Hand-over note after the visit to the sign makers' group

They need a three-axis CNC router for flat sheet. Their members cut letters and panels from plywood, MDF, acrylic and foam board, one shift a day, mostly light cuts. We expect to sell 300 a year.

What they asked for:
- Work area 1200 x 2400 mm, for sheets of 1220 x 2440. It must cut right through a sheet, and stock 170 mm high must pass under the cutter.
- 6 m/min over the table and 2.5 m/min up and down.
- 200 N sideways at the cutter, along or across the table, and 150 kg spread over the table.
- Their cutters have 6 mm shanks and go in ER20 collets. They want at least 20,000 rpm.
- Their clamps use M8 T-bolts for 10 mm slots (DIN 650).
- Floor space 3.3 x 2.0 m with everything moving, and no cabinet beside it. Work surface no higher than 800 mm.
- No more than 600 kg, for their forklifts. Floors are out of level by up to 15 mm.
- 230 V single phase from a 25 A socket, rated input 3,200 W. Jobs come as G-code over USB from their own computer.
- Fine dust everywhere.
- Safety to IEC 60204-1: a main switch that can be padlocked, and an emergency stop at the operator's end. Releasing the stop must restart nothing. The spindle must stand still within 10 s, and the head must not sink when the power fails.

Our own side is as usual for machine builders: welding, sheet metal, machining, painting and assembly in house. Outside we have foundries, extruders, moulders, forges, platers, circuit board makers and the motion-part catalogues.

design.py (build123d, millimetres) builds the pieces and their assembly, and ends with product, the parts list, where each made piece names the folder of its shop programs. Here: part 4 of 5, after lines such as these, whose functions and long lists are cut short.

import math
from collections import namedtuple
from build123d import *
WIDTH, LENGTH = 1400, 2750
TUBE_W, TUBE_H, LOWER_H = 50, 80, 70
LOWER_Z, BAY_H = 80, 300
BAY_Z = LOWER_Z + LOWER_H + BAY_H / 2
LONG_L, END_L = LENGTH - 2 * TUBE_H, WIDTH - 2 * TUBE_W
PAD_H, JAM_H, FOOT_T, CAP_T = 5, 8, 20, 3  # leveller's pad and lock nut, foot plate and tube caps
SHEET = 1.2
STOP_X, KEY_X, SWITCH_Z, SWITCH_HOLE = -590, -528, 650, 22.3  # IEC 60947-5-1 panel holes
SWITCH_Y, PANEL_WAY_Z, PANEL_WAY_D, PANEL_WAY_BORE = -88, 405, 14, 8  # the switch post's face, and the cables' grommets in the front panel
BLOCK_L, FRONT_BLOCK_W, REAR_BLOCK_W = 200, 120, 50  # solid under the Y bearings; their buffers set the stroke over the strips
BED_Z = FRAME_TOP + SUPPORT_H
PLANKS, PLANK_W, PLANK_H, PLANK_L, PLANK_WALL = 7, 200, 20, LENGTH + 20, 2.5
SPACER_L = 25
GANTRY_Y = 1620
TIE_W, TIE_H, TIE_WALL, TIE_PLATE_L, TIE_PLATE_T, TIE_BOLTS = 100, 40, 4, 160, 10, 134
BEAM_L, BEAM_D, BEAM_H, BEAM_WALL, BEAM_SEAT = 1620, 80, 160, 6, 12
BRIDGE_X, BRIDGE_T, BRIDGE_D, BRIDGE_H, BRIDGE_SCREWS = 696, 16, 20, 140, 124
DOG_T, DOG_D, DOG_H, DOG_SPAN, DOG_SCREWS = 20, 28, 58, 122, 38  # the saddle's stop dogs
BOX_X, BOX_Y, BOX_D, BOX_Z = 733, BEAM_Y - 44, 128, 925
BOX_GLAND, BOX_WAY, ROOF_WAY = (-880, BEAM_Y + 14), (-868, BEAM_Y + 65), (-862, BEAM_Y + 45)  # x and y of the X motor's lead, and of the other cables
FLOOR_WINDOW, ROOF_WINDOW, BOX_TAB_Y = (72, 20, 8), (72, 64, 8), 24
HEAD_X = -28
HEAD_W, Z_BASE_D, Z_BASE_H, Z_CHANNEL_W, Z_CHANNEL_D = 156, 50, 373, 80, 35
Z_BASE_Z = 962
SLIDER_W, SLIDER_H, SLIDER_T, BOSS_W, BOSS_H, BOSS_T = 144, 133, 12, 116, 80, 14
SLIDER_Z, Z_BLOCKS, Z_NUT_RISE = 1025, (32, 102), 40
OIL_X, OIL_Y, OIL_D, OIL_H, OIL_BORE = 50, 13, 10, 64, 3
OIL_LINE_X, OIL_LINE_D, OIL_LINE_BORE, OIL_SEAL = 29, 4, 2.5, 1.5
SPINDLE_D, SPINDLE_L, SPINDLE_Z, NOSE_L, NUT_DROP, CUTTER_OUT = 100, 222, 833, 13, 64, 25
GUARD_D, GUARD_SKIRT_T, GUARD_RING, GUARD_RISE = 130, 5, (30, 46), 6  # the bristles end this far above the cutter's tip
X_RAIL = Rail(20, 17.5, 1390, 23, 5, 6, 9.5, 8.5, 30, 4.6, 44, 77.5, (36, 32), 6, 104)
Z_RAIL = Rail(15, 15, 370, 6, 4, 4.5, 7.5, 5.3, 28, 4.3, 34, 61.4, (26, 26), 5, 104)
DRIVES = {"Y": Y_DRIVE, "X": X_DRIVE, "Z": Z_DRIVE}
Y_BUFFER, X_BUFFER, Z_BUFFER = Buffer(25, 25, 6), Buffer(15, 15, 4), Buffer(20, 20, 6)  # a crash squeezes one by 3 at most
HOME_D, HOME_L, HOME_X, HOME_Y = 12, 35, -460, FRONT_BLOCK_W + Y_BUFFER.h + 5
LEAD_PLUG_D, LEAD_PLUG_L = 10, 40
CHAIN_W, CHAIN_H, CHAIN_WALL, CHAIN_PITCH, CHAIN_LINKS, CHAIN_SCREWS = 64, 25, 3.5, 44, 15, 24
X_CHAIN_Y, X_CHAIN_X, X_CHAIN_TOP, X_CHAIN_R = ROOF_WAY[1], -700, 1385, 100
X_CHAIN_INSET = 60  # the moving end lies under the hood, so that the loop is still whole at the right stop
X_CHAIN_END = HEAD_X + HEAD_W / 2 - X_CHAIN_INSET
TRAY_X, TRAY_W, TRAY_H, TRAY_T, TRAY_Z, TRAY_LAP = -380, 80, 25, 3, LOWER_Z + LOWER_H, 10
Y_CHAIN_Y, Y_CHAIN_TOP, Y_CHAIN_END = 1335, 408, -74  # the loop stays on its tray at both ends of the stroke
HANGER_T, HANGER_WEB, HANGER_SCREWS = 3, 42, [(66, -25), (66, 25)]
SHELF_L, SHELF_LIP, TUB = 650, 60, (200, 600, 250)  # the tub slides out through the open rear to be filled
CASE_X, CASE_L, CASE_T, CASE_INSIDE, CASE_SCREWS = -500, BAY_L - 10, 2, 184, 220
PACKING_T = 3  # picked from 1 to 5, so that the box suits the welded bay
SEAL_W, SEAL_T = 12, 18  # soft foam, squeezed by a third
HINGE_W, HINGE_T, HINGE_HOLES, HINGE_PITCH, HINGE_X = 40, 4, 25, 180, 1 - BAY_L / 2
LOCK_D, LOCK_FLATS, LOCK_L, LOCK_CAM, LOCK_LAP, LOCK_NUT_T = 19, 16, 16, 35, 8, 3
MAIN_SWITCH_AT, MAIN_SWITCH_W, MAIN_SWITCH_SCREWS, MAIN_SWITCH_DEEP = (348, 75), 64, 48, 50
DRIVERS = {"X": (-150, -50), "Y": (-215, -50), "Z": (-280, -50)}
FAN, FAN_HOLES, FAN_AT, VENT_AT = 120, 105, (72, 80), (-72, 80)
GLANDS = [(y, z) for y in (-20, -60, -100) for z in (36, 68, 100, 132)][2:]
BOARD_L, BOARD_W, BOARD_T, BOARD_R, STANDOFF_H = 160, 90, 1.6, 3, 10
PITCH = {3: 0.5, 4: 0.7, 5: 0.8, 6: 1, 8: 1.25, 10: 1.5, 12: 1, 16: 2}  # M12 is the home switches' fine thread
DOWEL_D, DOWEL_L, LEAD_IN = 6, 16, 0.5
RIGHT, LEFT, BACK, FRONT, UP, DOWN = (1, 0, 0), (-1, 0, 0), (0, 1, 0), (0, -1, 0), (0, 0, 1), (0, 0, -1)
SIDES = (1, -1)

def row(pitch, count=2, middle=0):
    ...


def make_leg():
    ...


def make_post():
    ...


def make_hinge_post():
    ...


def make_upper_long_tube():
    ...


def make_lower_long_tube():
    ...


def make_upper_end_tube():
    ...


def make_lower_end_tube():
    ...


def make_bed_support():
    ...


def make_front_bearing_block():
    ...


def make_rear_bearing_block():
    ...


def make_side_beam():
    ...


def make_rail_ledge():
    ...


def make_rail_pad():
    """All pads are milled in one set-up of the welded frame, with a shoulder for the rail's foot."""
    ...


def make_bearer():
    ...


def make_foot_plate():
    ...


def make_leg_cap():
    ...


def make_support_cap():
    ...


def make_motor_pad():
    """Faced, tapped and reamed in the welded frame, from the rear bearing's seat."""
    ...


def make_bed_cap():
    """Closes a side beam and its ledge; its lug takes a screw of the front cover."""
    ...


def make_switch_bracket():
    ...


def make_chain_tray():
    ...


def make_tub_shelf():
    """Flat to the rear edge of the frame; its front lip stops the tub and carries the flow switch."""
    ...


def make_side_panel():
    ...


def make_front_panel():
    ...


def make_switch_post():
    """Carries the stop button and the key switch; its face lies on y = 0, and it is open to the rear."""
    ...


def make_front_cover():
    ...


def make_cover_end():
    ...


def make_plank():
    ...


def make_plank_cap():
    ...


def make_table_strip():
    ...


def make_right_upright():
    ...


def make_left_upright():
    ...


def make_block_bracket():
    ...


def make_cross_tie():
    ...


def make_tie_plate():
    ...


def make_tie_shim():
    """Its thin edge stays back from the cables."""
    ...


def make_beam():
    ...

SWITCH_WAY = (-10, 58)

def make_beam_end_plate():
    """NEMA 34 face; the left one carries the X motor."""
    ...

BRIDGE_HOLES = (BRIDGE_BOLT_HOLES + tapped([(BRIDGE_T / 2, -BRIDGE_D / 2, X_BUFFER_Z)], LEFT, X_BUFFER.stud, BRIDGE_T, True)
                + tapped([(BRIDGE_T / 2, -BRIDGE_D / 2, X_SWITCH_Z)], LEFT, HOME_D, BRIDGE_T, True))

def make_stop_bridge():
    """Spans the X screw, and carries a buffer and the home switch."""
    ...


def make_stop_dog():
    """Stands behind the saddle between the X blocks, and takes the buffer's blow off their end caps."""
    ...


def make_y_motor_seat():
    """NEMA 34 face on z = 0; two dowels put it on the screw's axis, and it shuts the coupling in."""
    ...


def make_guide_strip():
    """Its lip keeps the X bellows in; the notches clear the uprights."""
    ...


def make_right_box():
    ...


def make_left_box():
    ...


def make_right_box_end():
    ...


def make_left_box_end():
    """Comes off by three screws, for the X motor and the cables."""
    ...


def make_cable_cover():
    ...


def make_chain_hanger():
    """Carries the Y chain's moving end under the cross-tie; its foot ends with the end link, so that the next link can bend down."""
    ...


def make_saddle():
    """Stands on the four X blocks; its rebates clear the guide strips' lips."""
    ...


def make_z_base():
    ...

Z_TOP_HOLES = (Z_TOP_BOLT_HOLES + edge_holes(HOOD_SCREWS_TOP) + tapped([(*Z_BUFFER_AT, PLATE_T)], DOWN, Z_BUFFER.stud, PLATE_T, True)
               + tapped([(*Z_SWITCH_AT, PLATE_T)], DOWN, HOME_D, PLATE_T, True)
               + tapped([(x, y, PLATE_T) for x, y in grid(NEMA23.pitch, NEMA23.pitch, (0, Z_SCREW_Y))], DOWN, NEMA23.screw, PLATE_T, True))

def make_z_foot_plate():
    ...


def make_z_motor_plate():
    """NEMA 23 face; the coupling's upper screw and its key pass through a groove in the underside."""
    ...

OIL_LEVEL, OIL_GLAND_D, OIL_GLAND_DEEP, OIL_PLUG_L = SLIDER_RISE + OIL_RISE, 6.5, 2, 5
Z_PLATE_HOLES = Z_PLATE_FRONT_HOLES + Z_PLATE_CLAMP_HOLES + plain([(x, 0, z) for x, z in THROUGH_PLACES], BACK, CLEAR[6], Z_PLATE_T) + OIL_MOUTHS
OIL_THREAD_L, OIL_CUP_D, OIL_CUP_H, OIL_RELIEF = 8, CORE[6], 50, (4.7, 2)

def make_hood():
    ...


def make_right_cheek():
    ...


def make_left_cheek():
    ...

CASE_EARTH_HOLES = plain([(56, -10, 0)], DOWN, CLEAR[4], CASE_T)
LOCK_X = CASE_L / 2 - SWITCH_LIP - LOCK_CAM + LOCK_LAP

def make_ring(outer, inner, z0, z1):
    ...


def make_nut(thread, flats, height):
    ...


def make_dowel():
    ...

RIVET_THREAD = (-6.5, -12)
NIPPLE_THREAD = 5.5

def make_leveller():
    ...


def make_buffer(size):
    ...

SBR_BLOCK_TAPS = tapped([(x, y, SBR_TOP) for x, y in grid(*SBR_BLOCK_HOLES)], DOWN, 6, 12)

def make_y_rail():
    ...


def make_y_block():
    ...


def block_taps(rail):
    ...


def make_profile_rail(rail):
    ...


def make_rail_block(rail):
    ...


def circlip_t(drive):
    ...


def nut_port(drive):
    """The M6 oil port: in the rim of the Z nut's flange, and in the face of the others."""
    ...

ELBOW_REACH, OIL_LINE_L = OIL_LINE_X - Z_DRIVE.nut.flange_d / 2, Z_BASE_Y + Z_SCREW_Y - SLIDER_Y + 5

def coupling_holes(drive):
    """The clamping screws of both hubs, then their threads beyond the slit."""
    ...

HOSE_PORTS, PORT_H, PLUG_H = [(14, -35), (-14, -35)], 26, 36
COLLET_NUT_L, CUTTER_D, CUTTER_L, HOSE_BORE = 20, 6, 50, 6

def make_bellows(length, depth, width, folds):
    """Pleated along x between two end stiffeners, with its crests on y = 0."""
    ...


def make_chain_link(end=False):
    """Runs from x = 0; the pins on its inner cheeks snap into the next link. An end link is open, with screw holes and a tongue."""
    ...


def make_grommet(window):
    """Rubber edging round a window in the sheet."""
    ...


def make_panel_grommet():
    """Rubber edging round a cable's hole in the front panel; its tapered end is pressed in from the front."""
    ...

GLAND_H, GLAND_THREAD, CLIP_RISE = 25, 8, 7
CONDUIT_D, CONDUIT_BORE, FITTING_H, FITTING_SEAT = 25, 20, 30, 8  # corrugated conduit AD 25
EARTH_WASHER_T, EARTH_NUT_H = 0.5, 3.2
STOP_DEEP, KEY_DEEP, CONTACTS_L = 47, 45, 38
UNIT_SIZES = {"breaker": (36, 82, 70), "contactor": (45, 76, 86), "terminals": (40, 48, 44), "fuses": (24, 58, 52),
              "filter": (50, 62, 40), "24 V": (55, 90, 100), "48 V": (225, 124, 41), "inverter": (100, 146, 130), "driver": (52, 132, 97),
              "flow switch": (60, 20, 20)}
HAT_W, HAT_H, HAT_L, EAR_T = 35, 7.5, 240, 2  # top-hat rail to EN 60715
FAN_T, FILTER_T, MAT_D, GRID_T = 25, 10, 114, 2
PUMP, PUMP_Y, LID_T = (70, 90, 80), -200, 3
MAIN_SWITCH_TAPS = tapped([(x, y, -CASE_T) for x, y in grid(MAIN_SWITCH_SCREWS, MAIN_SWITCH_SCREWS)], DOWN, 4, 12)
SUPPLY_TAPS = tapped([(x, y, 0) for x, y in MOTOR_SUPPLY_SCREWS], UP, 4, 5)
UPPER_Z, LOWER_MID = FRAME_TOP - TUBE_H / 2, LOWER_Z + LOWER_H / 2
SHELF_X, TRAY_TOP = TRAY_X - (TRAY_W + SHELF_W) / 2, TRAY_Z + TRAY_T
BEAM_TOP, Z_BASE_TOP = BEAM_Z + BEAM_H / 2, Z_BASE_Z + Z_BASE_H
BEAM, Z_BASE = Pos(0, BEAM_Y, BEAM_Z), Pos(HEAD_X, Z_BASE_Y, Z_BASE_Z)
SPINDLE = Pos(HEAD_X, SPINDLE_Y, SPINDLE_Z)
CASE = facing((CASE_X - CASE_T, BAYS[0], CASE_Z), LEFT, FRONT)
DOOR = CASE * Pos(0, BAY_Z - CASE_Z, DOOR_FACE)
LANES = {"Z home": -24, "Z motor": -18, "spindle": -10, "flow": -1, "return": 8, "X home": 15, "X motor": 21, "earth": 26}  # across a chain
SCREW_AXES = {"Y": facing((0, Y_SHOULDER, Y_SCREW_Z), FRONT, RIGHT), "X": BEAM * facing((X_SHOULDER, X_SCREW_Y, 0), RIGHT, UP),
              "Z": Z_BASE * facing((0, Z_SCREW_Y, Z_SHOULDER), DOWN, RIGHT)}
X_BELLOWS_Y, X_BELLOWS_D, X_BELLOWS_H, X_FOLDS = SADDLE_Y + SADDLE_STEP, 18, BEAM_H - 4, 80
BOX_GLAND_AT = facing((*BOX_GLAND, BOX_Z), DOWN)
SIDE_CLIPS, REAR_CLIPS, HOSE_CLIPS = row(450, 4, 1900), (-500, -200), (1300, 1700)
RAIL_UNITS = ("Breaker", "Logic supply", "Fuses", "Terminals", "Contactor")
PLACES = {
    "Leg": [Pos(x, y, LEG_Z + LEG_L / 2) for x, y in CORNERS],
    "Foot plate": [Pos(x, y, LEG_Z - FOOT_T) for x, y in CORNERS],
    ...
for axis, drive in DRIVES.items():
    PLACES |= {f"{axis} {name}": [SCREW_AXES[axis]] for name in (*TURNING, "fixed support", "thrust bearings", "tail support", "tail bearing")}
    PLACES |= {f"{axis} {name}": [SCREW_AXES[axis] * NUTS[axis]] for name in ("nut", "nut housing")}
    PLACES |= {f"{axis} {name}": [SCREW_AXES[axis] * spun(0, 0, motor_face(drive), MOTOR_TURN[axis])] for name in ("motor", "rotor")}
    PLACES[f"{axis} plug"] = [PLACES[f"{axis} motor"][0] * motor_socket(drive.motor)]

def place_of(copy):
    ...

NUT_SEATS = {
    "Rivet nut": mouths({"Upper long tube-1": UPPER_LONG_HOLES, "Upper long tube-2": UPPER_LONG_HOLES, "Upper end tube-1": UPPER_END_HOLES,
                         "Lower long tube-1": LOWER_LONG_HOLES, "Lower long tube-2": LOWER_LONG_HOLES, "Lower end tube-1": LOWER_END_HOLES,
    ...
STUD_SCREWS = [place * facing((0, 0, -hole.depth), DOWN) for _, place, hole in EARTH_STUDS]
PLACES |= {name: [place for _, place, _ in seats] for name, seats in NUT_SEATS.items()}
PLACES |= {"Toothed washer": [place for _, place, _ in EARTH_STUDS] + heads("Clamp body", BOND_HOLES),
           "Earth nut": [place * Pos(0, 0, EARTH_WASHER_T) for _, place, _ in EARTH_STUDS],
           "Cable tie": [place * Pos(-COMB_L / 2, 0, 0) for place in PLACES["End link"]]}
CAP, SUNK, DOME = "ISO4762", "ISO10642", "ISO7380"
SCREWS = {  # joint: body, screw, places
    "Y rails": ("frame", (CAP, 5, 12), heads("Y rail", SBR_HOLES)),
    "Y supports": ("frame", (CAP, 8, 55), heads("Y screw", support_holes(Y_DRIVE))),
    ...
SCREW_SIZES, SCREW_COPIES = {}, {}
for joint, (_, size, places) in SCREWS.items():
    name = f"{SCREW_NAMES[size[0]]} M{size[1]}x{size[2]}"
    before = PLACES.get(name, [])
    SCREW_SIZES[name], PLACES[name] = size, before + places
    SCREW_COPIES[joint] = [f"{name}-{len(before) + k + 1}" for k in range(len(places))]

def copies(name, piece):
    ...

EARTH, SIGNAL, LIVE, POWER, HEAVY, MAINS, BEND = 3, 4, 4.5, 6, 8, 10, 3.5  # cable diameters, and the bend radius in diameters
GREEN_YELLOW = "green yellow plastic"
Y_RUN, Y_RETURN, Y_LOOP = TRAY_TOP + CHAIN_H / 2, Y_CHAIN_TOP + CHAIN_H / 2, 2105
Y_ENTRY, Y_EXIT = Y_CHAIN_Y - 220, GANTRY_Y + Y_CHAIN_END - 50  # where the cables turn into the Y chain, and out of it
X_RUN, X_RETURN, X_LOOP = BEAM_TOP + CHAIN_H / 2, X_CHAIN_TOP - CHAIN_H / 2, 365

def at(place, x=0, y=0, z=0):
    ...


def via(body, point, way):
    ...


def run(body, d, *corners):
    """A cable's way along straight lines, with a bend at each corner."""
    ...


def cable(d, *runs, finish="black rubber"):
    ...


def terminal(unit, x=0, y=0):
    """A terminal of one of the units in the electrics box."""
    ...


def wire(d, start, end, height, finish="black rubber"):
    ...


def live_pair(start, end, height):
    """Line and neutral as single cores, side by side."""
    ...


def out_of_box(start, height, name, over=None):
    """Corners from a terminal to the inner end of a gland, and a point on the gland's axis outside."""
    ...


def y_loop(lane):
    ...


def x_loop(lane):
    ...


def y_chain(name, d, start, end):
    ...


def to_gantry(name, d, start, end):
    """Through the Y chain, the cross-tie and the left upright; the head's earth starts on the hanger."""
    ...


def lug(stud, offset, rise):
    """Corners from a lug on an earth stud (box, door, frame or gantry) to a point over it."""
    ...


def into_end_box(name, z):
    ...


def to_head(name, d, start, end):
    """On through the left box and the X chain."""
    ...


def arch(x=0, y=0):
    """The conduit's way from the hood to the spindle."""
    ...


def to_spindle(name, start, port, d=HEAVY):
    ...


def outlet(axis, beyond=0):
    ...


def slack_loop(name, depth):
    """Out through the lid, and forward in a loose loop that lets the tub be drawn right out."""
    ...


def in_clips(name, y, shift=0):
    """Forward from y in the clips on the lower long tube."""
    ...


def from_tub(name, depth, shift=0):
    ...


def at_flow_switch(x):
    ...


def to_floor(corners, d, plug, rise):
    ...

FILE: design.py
def all_cables():
    y_home, x_home, z_home = PLACES["Home switch"]
    z_lead, side, rear, under = outlet("Z", 24), CLIP_RISE - END_L / 2, LENGTH + CLIP_RISE, UPPER_Z - TUBE_H / 2 - 12
    switch_way = [at(BEAM, x, *SWITCH_WAY) for x in (BOX_WAY[0] + LANES["X home"], 20 - BEAM_L / 2)]
    z_turn = HEAD_X - HEAD_W / 2 + 8
    behind_box = [at(STUD_SCREWS[0], 3, 0, z) for z in (1.2, 60)]
    off_web = HANGER_WEB - EARTH_WASHER_T - LANES["earth"]
    to_hanger, on_clamp = lug(3, (0, 0, -4), off_web), at(PLACES["Toothed washer"][-1]) - at(SPINDLE) + (0, -5, EARTH_WASHER_T)
    port, turn = UNIT_SIZES["flow switch"][0] / 2, at_flow_switch(side - SHELF_X)
    from_flow_switch = [at_flow_switch(-port), turn, *in_clips("return", turn.Y)]
    chains = [cable(CHAIN_H - 1, through, finish="black plastic") for lane in row(20, 3) for through in (
        [via("gantry", (x, X_CHAIN_Y - lane, X_RUN), RIGHT) for x in (X_CHAIN_X + (CHAIN_LINKS + 1) * CHAIN_PITCH + 11.5, X_LOOP)] + x_loop(lane)
        + [via("carriage", (X_CHAIN_END + 11.5, X_CHAIN_Y - lane, X_RETURN), LEFT)],
        [via("frame", (TRAY_X + lane, y, Y_RUN), BACK) for y in (Y_CHAIN_Y + CHAIN_PITCH + 11.5, Y_LOOP)] + y_loop(lane)
        + [via("gantry", (TRAY_X + lane, y, Y_RETURN), FRONT) for y in (Y_LOOP, GANTRY_Y + Y_CHAIN_END + CHAIN_PITCH + 11.5)])]
    moving = [
        cable(CONDUIT_D, arch(), finish="black plastic"),
        cable(HEAVY, to_spindle("spindle", out_of_box(terminal("inverter", -25, -60), 165, "spindle"), (0, 0, SPINDLE_L + PLUG_H))),
        cable(HEAVY, to_spindle("flow", from_tub("flow", PUMP[2] + 22.5), (*HOSE_PORTS[1], SPINDLE_L + PORT_H)), finish="#1464dc plastic"),
        cable(HEAVY, to_spindle("return", from_flow_switch, (*HOSE_PORTS[0], SPINDLE_L + PORT_H)), finish="#f0502d plastic"),
        cable(EARTH, y_chain("earth", EARTH, lug(2, (0, 4, 0), 40),
                             [*[(to_hanger[1].X, Y_EXIT + 20, z) for z in (Y_RETURN, to_hanger[1].Z)], *to_hanger[::-1]]), finish=GREEN_YELLOW),
        cable(EARTH, to_spindle("earth", lug(3, (0, 0, 4), off_web), on_clamp, EARTH), finish=GREEN_YELLOW),
        cable(POWER, to_head("Z motor", POWER, out_of_box(terminal("Z", 10, -50), 124, "Z motor"),
                             [(z_lead.X, X_CHAIN_Y - LANES["Z motor"], X_RETURN), z_lead, outlet("Z")])),
        cable(SIGNAL, to_head("Z home", SIGNAL, out_of_box(terminal("Z home"), 104, "Z home"),
                              [(z_turn, X_CHAIN_Y - LANES["Z home"], X_RETURN), (z_turn, z_home.position.Y, X_RETURN),
                               at(z_home, 0, 0, X_RETURN - z_home.position.Z), at(z_home, 0, 0, HOME_L)])),
        cable(POWER, to_gantry("X motor", POWER, out_of_box(terminal("X", 10, -10), 124, "X motor"),
                               [at(BOX_GLAND_AT) + (16, 16, -80), (*BOX_GLAND, BOX_Z - 36), (*BOX_GLAND, BOX_Z + 10)]), [via("gantry", outlet("X"), UP)]),
        cable(SIGNAL, to_gantry("X home", SIGNAL, out_of_box(terminal("X home"), 128, "X home"),
                                [*into_end_box("X home", switch_way[0].Z), *switch_way, at(x_home, 0, 0, HOME_L + 40), at(x_home, 0, 0, HOME_L)]))]
    inlet, switch_side = at_flow_switch(port + 40), MAIN_SWITCH_W / 2 - 3
    supply_side = terminal("main switch", 0, -switch_side)
    y_way, y_plug = out_of_box(terminal("Y home"), 168, "Y home"), PLACES["Lead plug"][0]
    fixed = [
        cable(POWER, run("frame", POWER, *out_of_box(terminal("Y", 10, 5), 140, "Y motor"), (side, SIDE_CLIPS[0] - 60, UPPER_Z),
                         (side, SIDE_CLIPS[-1] + 30, UPPER_Z), (side, LENGTH - 90, under), (side, rear, under), (side + 80, rear, UPPER_Z),
                         (REAR_CLIPS[-1] + 50, rear, UPPER_Z), outlet("Y", 73), outlet("Y"))),
        cable(SIGNAL, run("frame", SIGNAL, *y_way, *[(HOME_X, y, y_way[-1].Z) for y in (y_way[-1].Y, HOME_Y)], at(y_plug)),
              run("frame", SIGNAL, at(y_plug, 0, 0, LEAD_PLUG_L), at(y_home))),
        cable(SIGNAL, run("frame", SIGNAL, *out_of_box(terminal("fuses", 8, -23), 146, "pump"), *from_tub("lead", PUMP[2] + 2.5, 2)[::-1])),
        cable(HEAVY, run("frame", HEAVY, *slack_loop("return", 8), (inlet.X, inlet.Y, BAY_Z), inlet, at_flow_switch(port)), finish="#f0502d plastic"),
        cable(SIGNAL, run("frame", SIGNAL, *out_of_box(terminal("coolant"), 110, "coolant"), *in_clips("lead", HOSE_CLIPS[-1] + 100, -2)[::-1],
                          *[at(PLACES["Flow switch"][0], 20, 0, z) for z in (80, UNIT_SIZES["flow switch"][2])])),
        cable(MAINS, to_floor(out_of_box(supply_side, supply_side.Z, "mains", over=-120), MAINS, "Mains plug", 22)),
        cable(EARTH, run("frame", EARTH, *behind_box, *lug(2, (0, -4, 0), 70)[::-1]), finish=GREEN_YELLOW),
        cable(EARTH, run("frame", EARTH, *lug(0, (0, 4, 0), 174), at(CASE, -150, 100, 174), at(CASE, -240, -60, 174)),
              run("door", EARTH, at(CASE, -270, -100, 174), at(CASE, -330, -100, 174), *lug(1, (0, 0, -4), 21)[::-1]),
              finish=GREEN_YELLOW),  # with slack for the door's swing
        cable(SIGNAL, to_floor(out_of_box(terminal("USB"), 104, "USB"), SIGNAL, "USB plug", 4))]
    for name, start, height in (("stop", terminal("terminals", 14, -19), 156), ("key", terminal("contactor", 18, -35), 114)):
        way = out_of_box(start, height, name)
        x, y, riser = way[-1].X, way[-1].Y, SWITCH_Y + 40  # through the front panel, and up in the switch post
        fixed.append(cable(SIGNAL, run("frame", SIGNAL, *way, (x, y, PANEL_WAY_Z), (x, riser, PANEL_WAY_Z),
                                       (x, riser, SWITCH_Z - CONTACTS_L / 2))))
    fan, fan_supply = Vector(CASE_T + FAN_T / 2 - CASE_L / 2, FAN_AT[0] + 30, FAN_AT[1] + FAN / 2), terminal("24 V", -20, 40)
    stud = Vector(CASE_EARTH_HOLES[0].at) + (0, 0, EARTH_WASHER_T + EARTH_NUT_H)
    wiring = [
        *live_pair(terminal("main switch", -switch_side, 17), terminal("breaker", 0, 32), supply_side.Z),
        *live_pair(terminal("breaker", 0, -32), terminal("filter", 0, -20), 100),
        *live_pair(terminal("filter", 0, 0), terminal("terminals", -4, 19), 112),
        *live_pair(terminal("terminals", -14, 19), terminal("contactor", -8, 30), 96),
        *live_pair(terminal("contactor", -12, -30), terminal("inverter", 25, -55), 156),
        wire(POWER, terminal("terminals", -8, -19), terminal("fuses", -7, 23), 84),
        wire(POWER, terminal("fuses", -8, -23), terminal("24 V", 10, -36), 100),
        wire(POWER, terminal("contactor", 4, -30), terminal("fuses", 7, 23), 102),
        wire(POWER, terminal("fuses", 0, -23), terminal("48 V", 0, 45), 72),
        wire(EARTH, terminal("main switch", -switch_side, -15), terminal("terminals", 2, -19), supply_side.Z, GREEN_YELLOW),
        wire(EARTH, terminal("terminals", -16, -19), stud + (4, 0), 110, GREEN_YELLOW),
        wire(EARTH, stud + (0, -4), terminal("inverter", 42, -40), 142, GREEN_YELLOW),
        wire(SIGNAL, terminal("24 V", -10, 32), terminal("terminals", 16, 19), 90),
        wire(SIGNAL, terminal("24 V", 0, 40), terminal("fuses", 0, 26), 96),
        wire(SIGNAL, terminal("terminals", 8, 19), terminal("contactor", 14, 34), 80),
        wire(SIGNAL, terminal("terminals", 8, -19), terminal("stop"), 140),
        wire(SIGNAL, terminal("24 V", 10, 32), terminal("supply"), 135),
        wire(SIGNAL, terminal("spindle"), terminal("inverter", 0, 40), 152),
        wire(SIGNAL, fan_supply, fan, 160)]
    for k, axis in enumerate(DRIVERS):
        wiring += [wire(POWER, terminal("48 V", 0, -15 * k - 15), terminal(axis, -10, -30 - 4 * k), 138),
                   wire(SIGNAL, terminal(f"{axis} driver"), terminal(axis, 10, 50), 118)]
    return chains + moving + fixed + wiring


# ---------------------------------------------------------------- bill of materials

STEEL, SHEET_STEEL, GALVANISED = "mild steel S235", "steel DC01", "galvanised steel DX51D"
PLATE_ALLOY, PROFILE_ALLOY, CAST_ALLOY = "aluminium 6061-T6", "aluminium 6063-T6", "aluminium A356"
WHITE, BLUE = "#eceef4 paint", "#3d8cf5 paint"
MADE = {
    (STEEL, WHITE): ["Leg", "Post", "Upper long tube", "Lower long tube", "Upper end tube", "Lower end tube", "Front bearing block",
                     "Rear bearing block", "Bed support", "Side beam", "Rail ledge", "Bearer", "Foot plate", "Leg cap", "Support cap", "Bed cap",
                     "Motor pad", "Switch bracket", "Chain tray", "Tub shelf", "Cross tie", "Tie plate", "Chain hanger", "Hinge post", "Rail pad"],
    (SHEET_STEEL, BLUE): ["Side panel", "Front panel", "Switch post", "Door", "Front cover", "Cover end", "Guide strip", "Left box", "Right box",
                          "Left box end", "Right box end", "Cable cover", "Hood", "Left cheek", "Right cheek"],
    (SHEET_STEEL, "black paint"): ["Chain bracket"],
    (GALVANISED, "zinc steel"): ["Electrics box", "Vent wall", "Fan wall", "Tie shim"],
    (CAST_ALLOY, WHITE): ["Left upright", "Right upright"],
    (PLATE_ALLOY, "black anodised aluminium"): ["Block bracket", "Z foot plate"],
    (PROFILE_ALLOY, "aluminium"): ["Plank", "Beam"],
    (PLATE_ALLOY, "aluminium"): ["Beam end plate", "Stop bridge", "Y nut housing", "X nut housing", "Z nut housing", "Y motor seat", "Saddle",
                                 "Z base", "Z motor plate", "Z slider", "Z plate", "Clamp body", "Clamp cap", "Stop dog"],
    ("PVC", "#26262b plastic"): ["Table strip"],
    ("ABS", "black plastic"): ["Plank cap"],
    ("phosphor bronze", "bronze"): ["Oil pipe"],
    ("FR4", "green plastic"): ["Control board"],
}


def thread(male, d, pitch, z0, z1):
    return [{"male": male, "d": d, "pitch": pitch, "from": [0, 0, z0], "to": [0, 0, z1]}]


def taps(holes):
    return [{"male": False, "d": h.d, "pitch": PITCH[h.d], "from": list(h.at), "to": list(Vector(h.at) + Vector(h.along) * h.depth)}
            for h in holes if h.kind == "tapped"]


def bought(name, material, finish, grams, threads=None):
    return {"bought": name, "material": material, "finish": finish, "grams": grams} | ({"threads": threads} if threads else {})


def drive_parts(axis, motor, grams):
    """grams: screw, nut, fixed support, tail support, coupling and motor."""
    d, e = DRIVES[axis], DRIVES[axis].ends
    screw, nut, fixed, tail, coupling, stepper = grams
    unit = f"rolled ball screw and nut {d.d} x {d.lead}, C7, preloaded, thread {d.length} long"
    thrust, radial = f"fixed support BK{e.journal}, angular contact bearing pair", f"floating support BF{e.journal}, ball bearing"
    return {f"{axis} {name}": entry for name, entry in {
        "screw": bought(unit, "hardened steel", "steel", screw, thread(True, e.journal, 1, -e.plain - e.thread, 2 - e.plain)),
        "nut": bought(unit, "hardened steel", "steel", nut, taps(nut_port(d))),
        "fixed support": bought(thrust, "steel", "blackened steel", 0.8 * fixed),
        "thrust bearings": bought(thrust, "bearing steel", "steel", 0.12 * fixed),
        "thrust rings": bought(thrust, "bearing steel", "steel", 0.08 * fixed),
        "lock nut": bought(f"bearing lock nut M{e.journal} x 1 with set screw", "steel", "blackened steel", {20: 38, 15: 16, 12: 12}[e.journal],
                           thread(False, e.journal, 1, 4 - e.plain - e.thread, -e.plain)),
        "tail support": bought(radial, "steel", "blackened steel", 0.9 * tail),
        "tail bearing": bought(radial, "bearing steel", "steel", 0.07 * tail),
        "tail ring": bought(radial, "bearing steel", "steel", 0.03 * tail),
        "circlip": bought(f"shaft circlip DIN 471 {e.tail} x {circlip_t(d)}", "spring steel", "blackened steel", round(e.tail ** 2 / 260, 1)),
        "coupling": bought(f"clamping jaw coupling {d.coupling[0]} x {d.coupling[1]}, bores {d.motor.shaft} and {e.drive}",
                           "aluminium", "aluminium", coupling, taps(coupling_holes(d))),
        "motor": bought(motor, "steel", "black paint", 0.7 * stepper),
        "plug": bought(motor, "PA6", "white plastic", 2),
        "rotor": bought(motor, "steel", "steel", 0.3 * stepper)}.items()}


def all_pieces():
    big, small = "stepper motor NEMA 34 x 80, 4.5 N m, 5.5 A", "stepper motor NEMA 23 x 82, 2.2 N m, 3 A"
    spindle = "water-cooled spindle motor 100 mm, 2.2 kW, 220 V, 8 A, 24000 rpm, ER20"
    stop, key = "mushroom emergency stop switch 22 mm, latching, 2 NC, 10 A", "key-operated start switch 22 mm, momentary, 1 NO, 10 A"
    y_guide = f"linear guide: supported shaft SBR20 x {LENGTH} with long ball bush blocks SBR20LUU and their flush grease nipples"
    x_guide, z_guide = [f"profile rail and carriage {rail.w}, standard, preloaded, {rail.length} long, flush grease nipples"
                        for rail in (X_RAIL, Z_RAIL)]
    chain = "drag chain 18 x 56, pitch 44, radius 125, for Y, with the end links of both chains"
    tub, nose = "water tub 25 l with grips and lid", COLLET_NUT_L / 4 - NUT_DROP
    main = "rotary cam switch 32 A, 2 positions 0-1, 3-pole, plate 64 x 64, main switch with padlock handle"
    hinge, lock = f"surface hinge {HINGE_W} x {HINGE_W}, die-cast, for M5", "cam lock 19 x 16, cam 35, 2 keys, keyed alike"
    air_filter = f"dust filter {FAN} x {FAN} with mat and clip-on cover"
    pieces = {name: {"folder": name.lower().replace(" ", "_"), "material": material, "finish": finish}
              for (material, finish), names in MADE.items() for name in names}
    pieces["Oil pipe"]["threads"] = thread(True, 6, 1, -OIL_THREAD_L, 0) + thread(False, 6, 1, OIL_H, OIL_H - OIL_THREAD_L)
    for name, holes in (("Z plate", Z_PLATE_HOLES), ("Stop bridge", BRIDGE_HOLES), ("Z motor plate", Z_TOP_HOLES)):
        pieces[name]["threads"] = taps(holes)
    pieces |= {name: {"bought": f"{standard} M{d}x{length}", "finish": "zinc steel" if standard == DOME else "blackened steel"}
               for name, (standard, d, length) in SCREW_SIZES.items()}
    pieces |= drive_parts("Y", big, (9200, 700, 1150, 800, 150, 2300)) | drive_parts("X", big, (3300, 380, 590, 400, 150, 2300))
    pieces |= drive_parts("Z", small, (460, 220, 410, 300, 55, 1200))
    pieces |= {f"{name} bellows": bought(f"pleated way cover, {name.lower()}, coated polyester cloth", "fabric", "black fabric", grams)
               for name, grams in (("Left", 190), ("Right", 200), ("Lower", 30), ("Upper", 45))}
    pieces |= {f"{axis} buffer": bought(f"stop buffer {b.d} x {b.h}, polyurethane rubber 95 A, steel stud M{b.stud}", "rubber", "black rubber", grams,
                                        thread(True, b.stud, PITCH[b.stud], -10, 0))
               for axis, b, grams in (("Y", Y_BUFFER, 22), ("X", X_BUFFER, 6), ("Z", Z_BUFFER, 14))}
    return pieces | {
        "Dowel": {"bought": f"ISO2338 {DOWEL_D}x{DOWEL_L}"},
        "Earth nut": {"bought": "ISO4032 M4"},
        "Leveller nut": {"bought": "ISO4035 M16"},
        "Oil plug": {"bought": f"ISO4026 M5x{OIL_PLUG_L}"},  # set with thread sealant
        "Oil seal": {"bought": f"ORING {OIL_LINE_D}x{OIL_SEAL}", "material": "rubber NBR"},
        "Oil line": bought(f"lubrication elbow M6 with tube {OIL_LINE_D} x {OIL_LINE_L:g}", "brass", "brass", 9, thread(True, 6, 1, -NIPPLE_THREAD, 0)),
        "Nipple": bought("grease nipple DIN 71412 A, M6 x 1", "brass", "brass", 3, thread(True, 6, 1, -NIPPLE_THREAD, 0)),
        "Clinch nut": {"bought": "CLINCH M4"},
        "Standoff": {"bought": f"STANDOFF M3x{CASE_T + STANDOFF_H}"},
        "Rivet nut": bought("blind rivet nut M5, flat head, sheet 0.5-3, steel", "steel", "zinc steel", 1.96, thread(False, 5, 0.8, *RIVET_THREAD)),
        "Toothed washer": bought("toothed lock washer DIN 6798 A 4.3", "spring steel", "zinc steel", 0.14),
        "Leveller": bought("levelling foot M16, pad 45", "steel", "zinc steel", 140, thread(True, 16, 2, PAD_H, 60)),
        "Spacer": bought(f"spacer 10 x 5.3 x {SPACER_L}", "aluminium", "aluminium", 4),
        "Y rail": bought(y_guide, "hardened steel", "steel", 9550),
        "Y block": bought(y_guide, "aluminium", "black anodised aluminium", 400, taps(SBR_BLOCK_TAPS)),
        "X rail": bought(x_guide, "hardened steel", "steel", 3050),
        "X block": bought(x_guide, "hardened steel", "steel", 300, taps(block_taps(X_RAIL))),
        "Z rail": bought(z_guide, "hardened steel", "steel", 540),
        "Z block": bought(z_guide, "hardened steel", "steel", 180, taps(block_taps(Z_RAIL))),
        "Spindle": bought(spindle, "stainless steel", "stainless steel", 6800, thread(True, 20, 1, SPINDLE_L, SPINDLE_L + 8)),
        "Spindle shaft": bought(spindle, "hardened steel", "blackened steel", 1700, thread(True, 25, 1.5, nose, nose + 20)),
        "Collet": bought(f"collet ER20, {CUTTER_D} mm", "spring steel", "steel", 35),
        "Collet nut": bought("collet nut ER20, M25 x 1.5", "hardened steel", "blackened steel", 65, thread(False, 25, 1.5, COLLET_NUT_L - NUT_DROP, nose - 1)),
        "Cutter": bought(f"carbide engraving cutter {CUTTER_D} mm, 30 degrees", "tungsten carbide", "steel", 10),
        "Cutter guard": bought(f"brush guard for spindle {SPINDLE_D} mm, clamping ring {GUARD_D} with thumb screw, nylon bristles", "PA6",
                               "black plastic", 200),
        "Spindle plug": bought("circular plug GX20, three phases and earth, 15 A", "zinc", "chrome", 35, thread(False, 20, 1, 0, 8)),
        "End link": bought(chain, "PA6", "black plastic", 15),
        "Chain link": bought(f"drag chain 18 x 56, pitch 44, radius {X_CHAIN_R}, 39 links, for X", "PA6", "black plastic", 25),
        "Conduit fitting": bought(f"conduit gland M25 x 1.5 for conduit {CONDUIT_D} x {CONDUIT_BORE}, nylon", "PA6", "black plastic", 13,
                                  thread(True, 25, 1.5, -GLAND_THREAD, 0)),
        "Fitting nut": bought("gland lock nut M25 x 1.5, nylon", "PA6", "black plastic", 3, thread(False, 25, 1.5, 0, 6)),
        "Gland": bought("cable gland M16 x 1.5, cable 4 to 10 mm, nylon", "PA6", "black plastic", 7, thread(True, 16, 1.5, -GLAND_THREAD, 0)),
        "Gland nut": bought("gland lock nut M16 x 1.5, nylon", "PA6", "black plastic", 2, thread(False, 16, 1.5, 0, 5)),
        "Cable clip": bought("self-adhesive cable clip, 6 to 8 mm", "PA6", "white plastic", 2),
        "Cable tie": bought("nylon strap tie 4.8 wide, drawn flat round a row of cables", "PA6", "black plastic", 1.4),
        "Panel grommet": bought(f"push-in cable grommet for a hole of {PANEL_WAY_D}, bore {PANEL_WAY_BORE}, EPDM", "rubber", "black rubber", 1),
        "Floor grommet": bought(f"edge grommet for a window {FLOOR_WINDOW[0]} x {FLOOR_WINDOW[1]}, EPDM", "rubber", "black rubber", 3),
        "Roof grommet": bought(f"edge grommet for a window {ROOF_WINDOW[0]} x {ROOF_WINDOW[1]}, EPDM", "rubber", "black rubber", 5),
        "Home switch": bought("inductive proximity sensor M12 x 1 x 35, 24 V, NPN, 8 mm on all metals", "brass", "chrome", 30,
                              thread(True, HOME_D, 1, 0, HOME_L)),
        "Switch nut": bought("sensor lock nut M12 x 1", "brass", "chrome", 4, thread(False, HOME_D, 1, 0, 4)),
        "Lead plug": bought("in-line plug and socket M8, 3 poles, keyed, moulded on the lead", "PVC", "black plastic", 5),
        "Packing": bought(f"spacer washer 15 x 5.3 x {PACKING_T}", "steel", "zinc steel", 3.6),
        "Main switch": bought(main, "PA6", "black plastic", 170, taps(MAIN_SWITCH_TAPS)),
        "Main switch plate": bought(main, "ABS", "yellow plastic", 20),
        "Main switch handle": bought(main, "PA6", "red plastic", 16),
        "Post hinge leaf": bought(hinge, "zinc", "black paint", 24),
        "Door hinge leaf": bought(hinge, "zinc", "black paint", 20),
        "Door lock": bought(lock, "zinc", "chrome", 17.6, thread(True, LOCK_D, 1, 0, -LOCK_L)),
        "Door lock cam": bought(lock, "zinc", "zinc steel", 22.5),
        "Door lock nut": bought(lock, "steel", "zinc steel", 3.2, thread(False, LOCK_D, 1, -CASE_T, -CASE_T - LOCK_NUT_T)),
        "Door seal": bought(f"self-adhesive soft foam strip {SEAL_W} x {SEAL_T}", "foam", "dark grey rubber", 14),
        "Filter frame": bought(air_filter, "PP", "black plastic", 40),
        "Filter mat": bought(air_filter, "felt", "white fabric", 3),
        "Filter cover": bought(air_filter, "PP", "black plastic", 4),
        "Flow switch": bought("reed flow switch 24 V 0.5 A, closes above 1 l/min, push-in ports for 8 mm hose", "PP", "black plastic", 35),
        "Stop collar": bought(stop, "zinc", "chrome", 14, thread(True, 22, 1.5, -13, -0.5)),
        "Stop button": bought(stop, "PA6", "red plastic", 14),
        "Stop contacts": bought(stop, "PA6", "grey plastic", 28),
        "Key collar": bought(key, "zinc", "chrome", 12, thread(True, 22, 1.5, -13, -SHEET)),
        "Key lock": bought(key, "zinc", "black plastic", 24),
        "Key contacts": bought(key, "PA6", "grey plastic", 20),
        "Switch ring": bought("ring nut M22 x 1.5", "PA6", "grey plastic", 3, thread(False, 22, 1.5, -SHEET, -SHEET - 6)),
        "Top hat rail": bought(f"DIN rail 35 x 7.5 x {HAT_L}", "steel", "zinc steel", 60),
        "Breaker": bought("circuit breaker C25, 2 poles, 230 V, clips on DIN rail", "PA6", "white plastic", 220),
        "Contactor": bought("contactor 25 A, 3 NO + 1 NO, coil 24 V DC with suppressor, clips on DIN rail", "PA6", "dark grey plastic", 480),
        "Terminals": bought("terminal block, 8 ways with earth, 32 A, clips on DIN rail", "PA6", "grey plastic", 80),
        "Fuses": bought("fuse terminals, 3 ways, 250 V, with fuses T6.3 A, T2 A and T2 A, clip on DIN rail", "PA6", "black plastic", 55),
        "Mains filter": bought("mains filter 250 V 30 A", "steel", "zinc steel", 190),
        "Logic supply": bought("power supply 230 V to 24 V, 96 W, clips on DIN rail", "PC", "light blue plastic", 420),
        "Motor supply": bought("enclosed power supply 230 V to 48 V, 600 W", "aluminium", "aluminium", 980, taps(SUPPLY_TAPS)),
        "Inverter": bought("frequency inverter 2.2 kW, 230 V, 10 A, 400 Hz, with flux braking on loss of supply", "ABS", "dark grey plastic", 1400),
        "Driver": bought("stepper driver 24 to 80 V, 7.2 A peak", "aluminium", "black paint", 570),
        "Fan": bought(f"fan {FAN} x {FAN_T}, 24 V 7 W", "PBT", "black plastic", 170),
        "Mains plug": bought("mains plug 25 A 250 V with earth", "PVC", "black plastic", 130),
        "USB plug": bought("USB A plug", "PVC", "black plastic", 8),
        "Tub": bought(tub, "PP", "white plastic", 700),
        "Tub lid": bought(tub, "PP", "white plastic", 220),
        "Pump": bought("submersible water pump 24 V 36 W, 11 m head, with hose union", "ABS", "black plastic", 450),
    }


# ---------------------------------------------------------------- joins and order of assembly


def names(*pieces):
    """The copies of pieces; a copy's own name stands for itself."""
    return [copy for p in pieces for copy in ([f"{p}-{k + 1}" for k in range(len(PLACES[p]))] if p in PLACES else [p])]


def nuts_in(*hosts):
    return [nut for name, seats in NUT_SEATS.items() for nut, (host, _, _) in zip(names(name), seats) if host in names(*hosts)]


def nearest(copy, pieces, count=1):
    return sorted(names(*pieces), key=lambda other: (place_of(other).position - place_of(copy).position).length)[:count]


def body(name, *pieces):
    return names(*pieces) + nuts_in(*pieces) + [copy for joint, (owner, _, _) in SCREWS.items() if owner == name for copy in SCREW_COPIES[joint]]


def fixed_parts(axis):
    return [f"{axis} {name}" for name in ("fixed support", "thrust bearings", "tail support", "tail bearing", "motor", "plug")]


def all_joins():
    supports, blocks, clips = ["Bed support"], ["Front bearing block", "Rear bearing block"], names("Cable clip")
    seated = {name: [(nut, [host], 1) for nut, (host, _, _) in zip(names(name), seats)] for name, seats in NUT_SEATS.items()}
    seams = {"weld": [("Foot plate", ["Leg"], 1), ("Leg cap", ["Leg"], 1), ("Lower long tube", ["Leg"], 2), ("Upper long tube", ["Leg"], 2),
                      ("Lower end tube", ["Leg"], 2), ("Upper end tube", ["Leg"], 2), ("Post", ["Lower long tube", "Upper long tube"], 2),
                      ("Hinge post", ["Lower long tube", "Upper long tube"], 2), ("Rail pad", ["Rail ledge"], 1),
                      ("Upper end tube", supports + blocks, 3), ("Bed support", blocks, 1),
                      ("Leg cap", supports, 1), ("Support cap", supports, 1), ("Side beam", supports, 2),
                      ("Rail ledge", supports, 2), ("Rail ledge", ["Side beam"], 1), ("Bearer", ["Side beam"], 2),
                      ("Bed cap", ["Side beam", "Rail ledge"], 2), ("Motor pad", ["Upper end tube", *blocks], 2),
                      ("Switch bracket", ["Upper end tube"], 1), ("Chain tray", ["Lower end tube"], 2),
                      ("Tub shelf", ["Chain tray", "Lower long tube"], 2), ("Tie plate", ["Cross tie"], 1), ("Cover end", ["Front cover"], 1),
                      ("Left box", ["Cable cover"], 1), ("Right box", ["Right box end"], 1), ("Hood", ["Left cheek", "Right cheek"], 2)],
             # Strips and clips are on adhesive tape, the bellows' ends on hook-and-loop tape that peels for greasing
             # A strip over a seam is taped only to the inner plank, so the planks lift off from the middle outward.
             "glue": [*[(strip, [f"Plank-{(k + (k < PLANKS)) // 2 + 1}"], 1) for k, strip in enumerate(names("Table strip"))],
                      ("Plank cap", ["Plank"], 1), ("Left bellows", ["Beam end plate-1", "Saddle"], 2),
                      ("Right bellows", ["Beam end plate-2", "Saddle"], 2), ("Lower bellows", ["Z foot plate", "Z slider"], 2),
                      ("Upper bellows", ["Z motor plate", "Z slider"], 2), ("Upper long tube-1", clips[:4], 4),
                      ("Lower long tube-1", clips[4:-2], 6), ("Upper end tube-2", clips[-2:], 2), ("Door seal", ["Door"], 1)],
             "clamp": [("Spindle", ["Clamp body", "Clamp cap"], 2), ("Cutter", ["Collet"], 1), ("Cutter guard", ["Spindle"], 1),
                       *[(f"{axis} coupling", [f"{axis} screw", f"{axis} rotor"], 2) for axis in DRIVES]],
             "snap": [*[(unit, ["Top hat rail"], 1) for unit in RAIL_UNITS],
                      ("Panel grommet", ["Front panel"], 1), ("Floor grommet", ["Left box"], 1), ("Roof grommet", ["Left box"], 1),
                      *[(f"{axis} circlip", [f"{axis} screw"], 1) for axis in DRIVES],
                      *[(link, [before], 1) for link, before in zip(names("Chain link"), names("End link-3", "Chain link"))]],
             # The dowels are m6 in H7 and are set with retaining compound
             # Clinch nuts and standoffs lock by the sheet that flows into their knurl and groove
             "press": [*[(dowel, ["Left upright", "Right upright", "Saddle", "Motor pad"], 1) for dowel in names("Dowel")],
                       ("Standoff", ["Electrics box"], 1), *seated["Clinch nut"]],
             "crimp": seated["Rivet nut"],
             "tie": [("Cable tie", ["End link"], 1)],
             "rests": [("Tub", ["Tub shelf"], 1), ("Tub lid", ["Tub"], 1), ("Pump", ["Tub"], 1)]}
    return [[copy, other, how] for how, pairs in seams.items() for piece, others, count in pairs
            for copy in names(piece) for other in nearest(copy, others, count)]


def put(way, travel, *pieces):
    return [{"put": names(*pieces), "from": [round(c, 3) for c in Vector(way)], "travel": travel}]


def bring(path, *pieces):
    return [{"put": names(*pieces), "path": [list(move) for move in path]}]


def axial(travel, *pieces, then=()):
    """Puts each copy in along its own axis; then is the rest of its way out of the machine."""
    ways = {}
    for copy in names(*pieces):
        ways.setdefault(tuple(round(c) for c in place_of(copy).z_axis.direction), []).append(copy)
    return [step for way, same in ways.items() for step in bring([Vector(way) * travel, *then], *same)]


def fasten(*joints, then=()):
    return [step for joint in joints for step in axial(SCREWS[joint][1][2] + 12, *SCREW_COPIES[joint], then=then)]


def from_inside(travel, inward, way_out, *pieces):
    """Puts copies in from inside the base, one side after the other."""
    return [step for s in SIDES for step in axial(travel, *[copy for copy in names(*pieces) if s * place_of(copy).position.X > 0],
                                                  then=[(-s * inward, 0, 0), *way_out])]


def group(name, first, *steps):
    return [{"group": name, "steps": [{"put": names(*first)}, *sum(steps, [])]}]


def earth_stud(number, then=()):
    screw = SCREW_COPIES[f"stud {number}"][0]
    return [step for copy in (screw, f"Toothed washer-{number}", f"Earth nut-{number}") for step in axial(30, copy, then=then)]


def screw_set(axis):
    """A ball screw with its nut housing and both supports, built on the bench."""
    tail, a = SCREW_AXES[axis].z_axis.direction, axis
    return group(f"{a} screw set", [f"{a} screw", f"{a} nut"], put(tail, DRIVES[a].length, f"{a} nut housing"), fasten(f"{a} nut"),
                 put(-tail, 100, f"{a} fixed support", f"{a} thrust bearings", f"{a} thrust rings"), put(-tail, 60, f"{a} lock nut"),
                 put(-tail, 40, f"{a} coupling"), axial(30, SCREW_COPIES[f"{a} coupling"][1]),
                 axial(15, {"Y": "Nipple-1", "X": "Nipple-2", "Z": "Oil line"}[a]),
                 put(tail, 40, f"{a} tail support", f"{a} tail bearing", f"{a} tail ring"), put(tail, 20, f"{a} circlip"))


def motor_on(axis):
    """The coupling's second hub is clamped only when the motor's shaft is in it."""
    return (put(-SCREW_AXES[axis].z_axis.direction, 60, f"{axis} motor", f"{axis} rotor", f"{axis} plug") + fasten(f"{axis} motor")
            + axial(80, SCREW_COPIES[f"{axis} coupling"][0]))

def all_steps():
    dowels, glands, gland_nuts, panels = names("Dowel"), names("Gland"), names("Gland nut"), names("Side panel")
    frame = [[{"put": ["Lower long tube-1"]}], put(FRONT, 50, "Leg-1"), put(BACK, 50, "Leg-2"), put(RIGHT, 50, "Lower end tube"),
             put(RIGHT, 50, "Leg-3", "Leg-4"), put(RIGHT, 80, "Lower long tube-2"), put(DOWN, 20, "Foot plate"),
             group("tray", ["Chain tray"], axial(10, *nuts_in("Chain tray"))), group("shelf", ["Tub shelf"], axial(10, *nuts_in("Tub shelf"))),
             *[put(UP, 120, piece) for piece in ("Post", "Hinge post", "@tray", "@shelf", "Upper long tube", "Upper end tube", "Leg cap",
                                                 "Switch bracket", "Front bearing block", "Rear bearing block", "Bed support", "Side beam",
                                                 "Rail ledge", "Bearer")],
             put(UP, 120, *names("Rail pad")[::2]), put(UP, 120, *names("Rail pad")[1::2]),
             put(LEFT, 20, *names("Support cap")[:2]), put(RIGHT, 20, *names("Support cap")[2:]), put(FRONT, 20, *names("Bed cap")[::2]),
             put(BACK, 20, *names("Bed cap")[1::2], "Motor pad"),
             *[group(f"foot {k}", [f"Leveller-{k}"], put(UP, 60, f"Leveller nut-{k}")) + put(DOWN, 60, f"@foot {k}") for k in range(1, 5)],
             from_inside(20, -100, [(0, 0, BED_Z)], *nuts_in("Upper long tube", "Lower long tube")),
             axial(20, *nuts_in("Upper end tube", "Lower end tube"), then=[(0, -100, 0)]), axial(20, *nuts_in("Hinge post")),
             put(UP, BED_Z, "Flow switch"), fasten("flow switch", then=[(0, -20, 0), (0, 0, BED_Z)]),
             from_inside(20, 100, [(0, -60, 0), (0, 0, BED_Z)], *names("Cable clip")[:4]), axial(20, *names("Cable clip")[4:-2], then=[(0, 0, -BED_Z)]),
             axial(20, *names("Cable clip")[-2:]), earth_stud(3, then=[(100, 0, 0), (0, 0, -BED_Z)])]
    y_axis = [put(UP, 100, "Y rail"), fasten("Y rails"), put(BACK, 1250, "Y block"), axial(30, "Y buffer"),
              group("Y switch", ["Home switch-1"], put(DOWN, 20, "Switch nut-4")), put(DOWN, 40, "@Y switch"), put(UP, 30, "Switch nut-1"),
              group("tie", ["Cross tie"], put(LEFT, 20, "Tie plate-1"), put(RIGHT, 20, "Tie plate-2")), put(RIGHT, 1500, "@tie"),
              group("left side", ["Left upright"], put(RIGHT, 20, *dowels[:2]), put(RIGHT, 20, "Block bracket-1"), fasten("left bracket")),
              group("right side", ["Right upright"], put(LEFT, 20, *dowels[2:4]), put(LEFT, 20, "Block bracket-2"), fasten("right bracket")),
              put(UP, 200, "@left side"), put(UP, 200, "@right side"),
              # The dowelled beam spaces the uprights; only then are they screwed to their blocks, and the tie shimmed to suit.
              put(UP, 20, *dowels[4:8]), put(UP, 40, "Beam"), axial(BEAM_H + 30, *SCREW_COPIES["beam"]),
              fasten("Y blocks"), put(FRONT, 180, "Tie shim"), from_inside(42, 400, [(0, 0, -BED_Z)], *SCREW_COPIES["tie"]),
              screw_set("Y"), bring([(0, 0, 6), (0, 2800, 0)], "@Y screw set"), fasten("Y supports"), axial(70, *SCREW_COPIES["Y housing"]),
              put(BACK, 20, *dowels[10:]), put(BACK, 90, "Y motor seat"), fasten("Y seat"), motor_on("Y"),
              group("hanger", ["Chain hanger"], axial(10, *nuts_in("Chain hanger")), earth_stud(4), put(UP, 40, "End link-2"), fasten("hanger link")),
              bring([(0, 0, -30), (150, 0, 0), (0, 0, -BED_Z)], "@hanger"), fasten("hanger"),
              put(UP, 40, "End link-1"), fasten("tray link")]
    x_axis = [put(FRONT, 40, "X rail"), fasten("X rails"), put(LEFT, 760, *names("X block")[:2]), put(RIGHT, 820, *names("X block")[2:]),
              screw_set("X"), put(FRONT, 100, "@X screw set"), fasten("X supports"),
              group("left stop", ["Stop bridge-1"], put(RIGHT, 20, "X buffer-1"), put(LEFT, 40, "Home switch-2"), put(LEFT, 20, "Switch nut-2")),
              put(FRONT, 40, "@left stop"), put(FRONT, 40, "Stop bridge-2"), put(LEFT, 20, "X buffer-2"), fasten("bridges"),
              put(LEFT, 30, "Beam end plate-1"), put(RIGHT, 30, "Beam end plate-2"), fasten("end plates"), motor_on("X"),
              group("saddle", ["Saddle"], put(BACK, 30, "Stop dog"), fasten("dogs")), put(FRONT, 40, "@saddle"), fasten("X blocks", "X housing"),
              put(FRONT, 40, "Left bellows", "Right bellows"), put(UP, 30, "Guide strip-1"), put(DOWN, 30, "Guide strip-2"), fasten("guide strips")]
    z_axis = [put(FRONT, 20, *dowels[8:10]), put(FRONT, 30, "Z base"), fasten("Z base"), put(FRONT, 30, "Z rail"), fasten("Z rails"),
              put(UP, 340, "Z block"), screw_set("Z"), put(FRONT, 100, "@Z screw set"), fasten("Z supports"),
              put(FRONT, 40, "Z slider"), axial(40, *SCREW_COPIES["Z blocks"]), fasten("Z housing"),
              put(DOWN, 30, "Z foot plate"), put(UP, 30, "Z motor plate"), fasten("Z plates"), axial(20, "Z buffer"),
              put(UP, 40, "Home switch-3"), put(UP, 20, "Switch nut-3"), motor_on("Z"),
              put(FRONT, 30, "Lower bellows", "Upper bellows"),
              group("clamp", ["Z plate"], put(FRONT, 20, "Clamp body"), fasten("clamp body"), put(UP, 20, "Oil pipe"),
                    axial(20, "Nipple-3", "Oil plug", "Oil seal"), put(UP, 20, "Toothed washer-5"), fasten("bond")),
              put(FRONT, 30, "@clamp"), fasten("Z plate", "through bolts"),
              group("spindle", ["Spindle", "Spindle shaft"], put(DOWN, 130, "Cutter guard")),
              put(FRONT, 80, "@spindle"), put(FRONT, 80, "Clamp cap"), fasten("clamp cap"),
              # The collet is clicked into its nut before both go on
              put(DOWN, 35, "Collet"), put(DOWN, 60, "Collet nut"), put(DOWN, 35, "Cutter"), put(UP, 20, "Spindle plug")]
    filters = [[f"Filter {part}-{k}" for part in ("frame", "mat", "cover")] for k in (1, 2)]
    electrics = [group("fan wall", ["Fan wall"], axial(10, *nuts_in("Fan wall"), then=[(0, 0, BAY_H)]), axial(45, "Fan"),
                       axial(20, *filters[0]), fasten("fan")),
                 group("vent wall", ["Vent wall"], axial(10, *nuts_in("Vent wall"), then=[(0, 0, BAY_H)]), axial(120, *filters[1]), fasten("outlet"),
                       put(UP, 120, "Main switch"), put(LEFT, 30, "Main switch plate", "Main switch handle"), fasten("main switch")),
                 group("electrics", ["Electrics box"], put(RIGHT, 20, "Standoff", *nuts_in("Electrics box")), earth_stud(1),
                       put(LEFT, 200, "Top hat rail"), fasten("top hat rail"), put(FRONT, 330, *RAIL_UNITS),
                       put(LEFT, 200, "Mains filter", "Motor supply", "Inverter", "Driver"), put(LEFT, 200, "Control board"),
                       fasten("units", "motor supply", "board"), put(FRONT, 120, "@vent wall"), put(BACK, 60, "@fan wall"), fasten("box walls")),
                 put(LEFT, 250, "@electrics"), put(LEFT, 40, "Packing"), axial(40, *SCREW_COPIES["box floor"], *SCREW_COPIES["box roof"], then=[(-80, 0, 0)]),
                 axial(20, *glands[:-1]), axial(50, *gland_nuts[:len(GLANDS)], then=[(-250, 0, 0)]),
                 axial(28, *gland_nuts[len(GLANDS):-1], then=[(-75, 0, 0), (0, 100, 0), (-150, 0, 0)]),
                 put(UP, 40, "End link-3"), fasten("beam link"), *[put(RIGHT, 20, link) for link in names("Chain link")]]
    covers = [group("cheek", ["Right cheek"], axial(10, *nuts_in("Right cheek"))),
              group("hood", ["Hood"], put(LEFT, 20, "Left cheek"), put(RIGHT, 20, "@cheek"), axial(20, "Conduit fitting"), axial(20, "Fitting nut")),
              put(UP, 520, "@hood"), fasten("hood"),
              group("chain end", ["Chain bracket"], axial(10, *nuts_in("Chain bracket")), put(DOWN, 30, "End link-4"), fasten("head link")),
              put(RIGHT, 70 + X_CHAIN_INSET, "@chain end"), fasten("chain bracket"), axial(30, "Spacer"),
              group("left box", ["Left box"], put(UP, 20, "Cable cover"), put(DOWN, 10, "Floor grommet"),
                    bring([(0, 0, -10), (-100, 0, 0)], "Roof grommet"), axial(20, glands[-1]), axial(20, gland_nuts[-1])),
              group("box end", ["Left box end"], axial(10, *nuts_in("Left box end"))),
              group("right box", ["Right box"], put(RIGHT, 60, "Right box end")),
              put(LEFT, 190, "@left box"), put(RIGHT, 120, "@right box"), fasten("box tops", "box fronts"),
              # The cables are drawn in through the left box's open end, and then tied to the chains.
              [{"put": names("Lead plug"), "in_place": "threaded"}, {"put": names("Cable tie"), "in_place": "tied"}],
              put(LEFT, 120, "@box end"), fasten("box end"),
              group("front panel", ["Front panel"], put(FRONT, 10, "Panel grommet")),
              # The panels are screwed from above, between the bearers, before the table is laid.
              put(FRONT, 80, "@front panel"), fasten("front panel", then=[(0, 250, 0), (-40, 0, 0), (0, 0, BED_Z)]),
              put(RIGHT, 60, *panels[:3]), put(LEFT, 60, *panels[3:]),
              from_inside(50, 190, [(0, 52, 0), (0, 0, 510)], *SCREW_COPIES["side panels"]),
              put(UP, 20, *names("Plank")[::2]), put(UP, 22, *names("Plank")[1::2]), fasten("planks"), put(FRONT, 20, "Plank cap"), put(UP, 20, "Table strip"),
              group("front cover", ["Front cover"], put(LEFT, 20, "Cover end-1"), put(RIGHT, 20, "Cover end-2")),
              put(FRONT, 60, "@front cover"), fasten("front cover"),
              group("switch post", ["Switch post"], put(FRONT, 30, "Stop collar", "Stop button"), put(FRONT, 30, "Key collar", "Key lock"),
                    put(BACK, 30, "Switch ring"), put(BACK, 30, "Stop contacts", "Key contacts")),
              put(FRONT, 60, "@switch post"), fasten("switch post"),
              group("door", ["Door"], axial(20, *nuts_in("Door")), earth_stud(2), put(LEFT, 30, "Door lock"), put(RIGHT, 30, "Door lock nut"),
                    put(RIGHT, 30, "Door lock cam"), put(RIGHT, 30, "Door seal"), put(LEFT, 20, "Door hinge leaf", "Post hinge leaf"), fasten("door leaves")),
              # The door's cam is hooked behind the lip, and its hinges are swung onto the post.
              [{"put": ["@door"], "turn": {"at": list(at(DOOR, LOCK_X + LOCK_CAM + 2, 0, -LOCK_L)), "axis": list(UP), "angle": 1.1},
                "path": [[0, LOCK_LAP + 1, 0], [-60, 0, 0]]}], fasten("post leaves"),
              group("cooler", ["Tub"], put(UP, 240, "Pump"), put(UP, 30, "Tub lid")),
              put(BACK, SHELF_L + 10, "@cooler"), put(UP, 40, "Mains plug", "USB plug")]
    return sum(frame + y_axis + x_axis + z_axis + electrics + covers, [])


Y_END, X_END = Y_BUFFER.h + TIE_W / 2, BRIDGE_X - X_BUFFER.h - (DOG_SPAN + DOG_T) / 2
RANGES = {"Y": [FRONT_BLOCK_W + Y_END - GANTRY_Y, LENGTH - REAR_BLOCK_W - Y_END - GANTRY_Y], "X": [-X_END - HEAD_X, X_END - HEAD_X],
          "Z": [Z_BASE_Z + Z_BUFFER.h - SLIDER_Z, Z_BASE_TOP - Z_BUFFER.h - SLIDER_H - SLIDER_Z]}
SLIDES = {"Y": ("frame", "gantry", BACK), "X": ("gantry", "carriage", RIGHT), "Z": ("carriage", "slide", UP)}
STOPS = {"Y": [["Cross tie-1", "Y buffer-1"], ["Cross tie-1", "Y buffer-3"]], "X": [["Stop dog-1", "X buffer-1"], ["Stop dog-2", "X buffer-2"]],
         "Z": [["Z slider-1", "Z buffer-1"], ["Z slider-1", "Z buffer-2"]]}
THRUST = {"Y": (630, 1270, 117), "X": (840, 2540, 117), "Z": (1240, 2480, 50)}  # N at speed, N at stall, mm/s

if __name__ == "__main__":
    assembly = Compound(children=[
        *copies("Leg", make_leg()),  # Leg
        *copies("Foot plate", make_foot_plate()),  # Foot plate
        *copies("Leg cap", make_leg_cap()),  # Leg cap
        *copies("Leveller", make_leveller()),  # Leveller
        *copies("Leveller nut", make_nut(16, 24, JAM_H)),  # Leveller nut
        *copies("Post", make_post()),  # Post
        *copies("Hinge post", make_hinge_post()),  # Hinge post
        *copies("Lower long tube", make_lower_long_tube()),  # Lower long tube
        *copies("Upper long tube", make_upper_long_tube()),  # Upper long tube
        *copies("Lower end tube", make_lower_end_tube()),  # Lower end tube
        *copies("Upper end tube", make_upper_end_tube()),  # Upper end tube
        *copies("Bed support", make_bed_support()),  # Bed support
        *copies("Front bearing block", make_front_bearing_block()),  # Front bearing block
        *copies("Rear bearing block", make_rear_bearing_block()),  # Rear bearing block
        *copies("Support cap", make_support_cap()),  # Support cap
        *copies("Side beam", make_side_beam()),  # Side beam
        *copies("Rail ledge", make_rail_ledge()),  # Rail ledge
        *copies("Rail pad", make_rail_pad()),  # Rail pad
        *copies("Bearer", make_bearer()),  # Bearer
        *copies("Bed cap", make_bed_cap()),  # Bed cap
        *copies("Motor pad", make_motor_pad()),  # Motor pad
        *copies("Switch bracket", make_switch_bracket()),  # Switch bracket
        *copies("Chain tray", make_chain_tray()),  # Chain tray
        *copies("Tub shelf", make_tub_shelf()),  # Tub shelf
        *copies("Side panel", make_side_panel()),  # Side panel
        *copies("Front panel", make_front_panel()),  # Front panel
        *copies("Panel grommet", make_panel_grommet()),  # Panel grommet
        *copies("Switch post", make_switch_post()),  # Switch post
        *copies("Front cover", make_front_cover()),  # Front cover
        *copies("Cover end", make_cover_end()),  # Cover end
        *copies("Spacer", make_ring(10, 5.3, 0, SPACER_L)),  # Spacer
        *copies("Plank", make_plank()),  # Plank
        *copies("Plank cap", make_plank_cap()),  # Plank cap
        *copies("Table strip", make_table_strip()),  # Table strip
        *copies("Y rail", make_y_rail()),  # Y rail
        *copies("Y block", make_y_block()),  # Y block
        *copies("Y motor seat", make_y_motor_seat()),  # Y motor seat
        *copies("Y buffer", make_buffer(Y_BUFFER)),  # Y buffer
        *copies("X buffer", make_buffer(X_BUFFER)),  # X buffer
        *copies("Z buffer", make_buffer(Z_BUFFER)),  # Z buffer
        *copies("Home switch", make_ring(HOME_D, 0, 0, HOME_L)),  # Home switch
        *copies("Switch nut", make_nut(HOME_D, 17, 4)),  # Switch nut
        *copies("Lead plug", make_ring(LEAD_PLUG_D, SIGNAL, 0, LEAD_PLUG_L)),  # Lead plug
        *copies("Left upright", make_left_upright()),  # Left upright
        *copies("Right upright", make_right_upright()),  # Right upright
        *copies("Block bracket", make_block_bracket()),  # Block bracket
        *copies("Dowel", make_dowel()),  # Dowel
        *copies("Cross tie", make_cross_tie()),  # Cross tie
        *copies("Tie plate", make_tie_plate()),  # Tie plate
        *copies("Tie shim", make_tie_shim()),  # Tie shim
        *copies("Chain hanger", make_chain_hanger()),  # Chain hanger
        *copies("Beam", make_beam()),  # Beam
        *copies("Beam end plate", make_beam_end_plate()),  # Beam end plate
        *copies("Stop bridge", make_stop_bridge()),  # Stop bridge
        *copies("Stop dog", make_stop_dog()),  # Stop dog
        *copies("X rail", make_profile_rail(X_RAIL)),  # X rail
        *copies("X block", make_rail_block(X_RAIL)),  # X block
        *copies("Guide strip", make_guide_strip()),  # Guide strip
        *copies("Left bellows", make_bellows((BEAM_L - HEAD_W) / 2 + HEAD_X, X_BELLOWS_D, X_BELLOWS_H, X_FOLDS)),  # Left bellows
        *copies("Right bellows", make_bellows((BEAM_L - HEAD_W) / 2 - HEAD_X, X_BELLOWS_D, X_BELLOWS_H, X_FOLDS)),  # Right bellows
        *copies("Left box", make_left_box()),  # Left box
        *copies("Left box end", make_left_box_end()),  # Left box end
        *copies("Floor grommet", make_grommet(FLOOR_WINDOW)),  # Floor grommet
        *copies("Roof grommet", make_grommet(ROOF_WINDOW)),  # Roof grommet
        *copies("Right box", make_right_box()),  # Right box
        *copies("Right box end", make_right_box_end()),  # Right box end
        *copies("Cable cover", make_cable_cover()),  # Cable cover
        *copies("End link", make_chain_link(end=True)),  # End link
        *copies("Chain link", make_chain_link()),  # Chain link
        *copies("Saddle", make_saddle()),  # Saddle
        *copies("Z base", make_z_base()),  # Z base
        *copies("Z foot plate", make_z_foot_plate()),  # Z foot plate
        *copies("Z motor plate", make_z_motor_plate()),  # Z motor plate
        *copies("Z rail", make_profile_rail(Z_RAIL)),  # Z rail
        *copies("Z block", make_rail_block(Z_RAIL)),  # Z block
        *copies("Hood", make_hood()),  # Hood
        *copies("Left cheek", make_left_cheek()),  # Left cheek
        *copies("Right cheek", make_right_cheek()),  # Right cheek
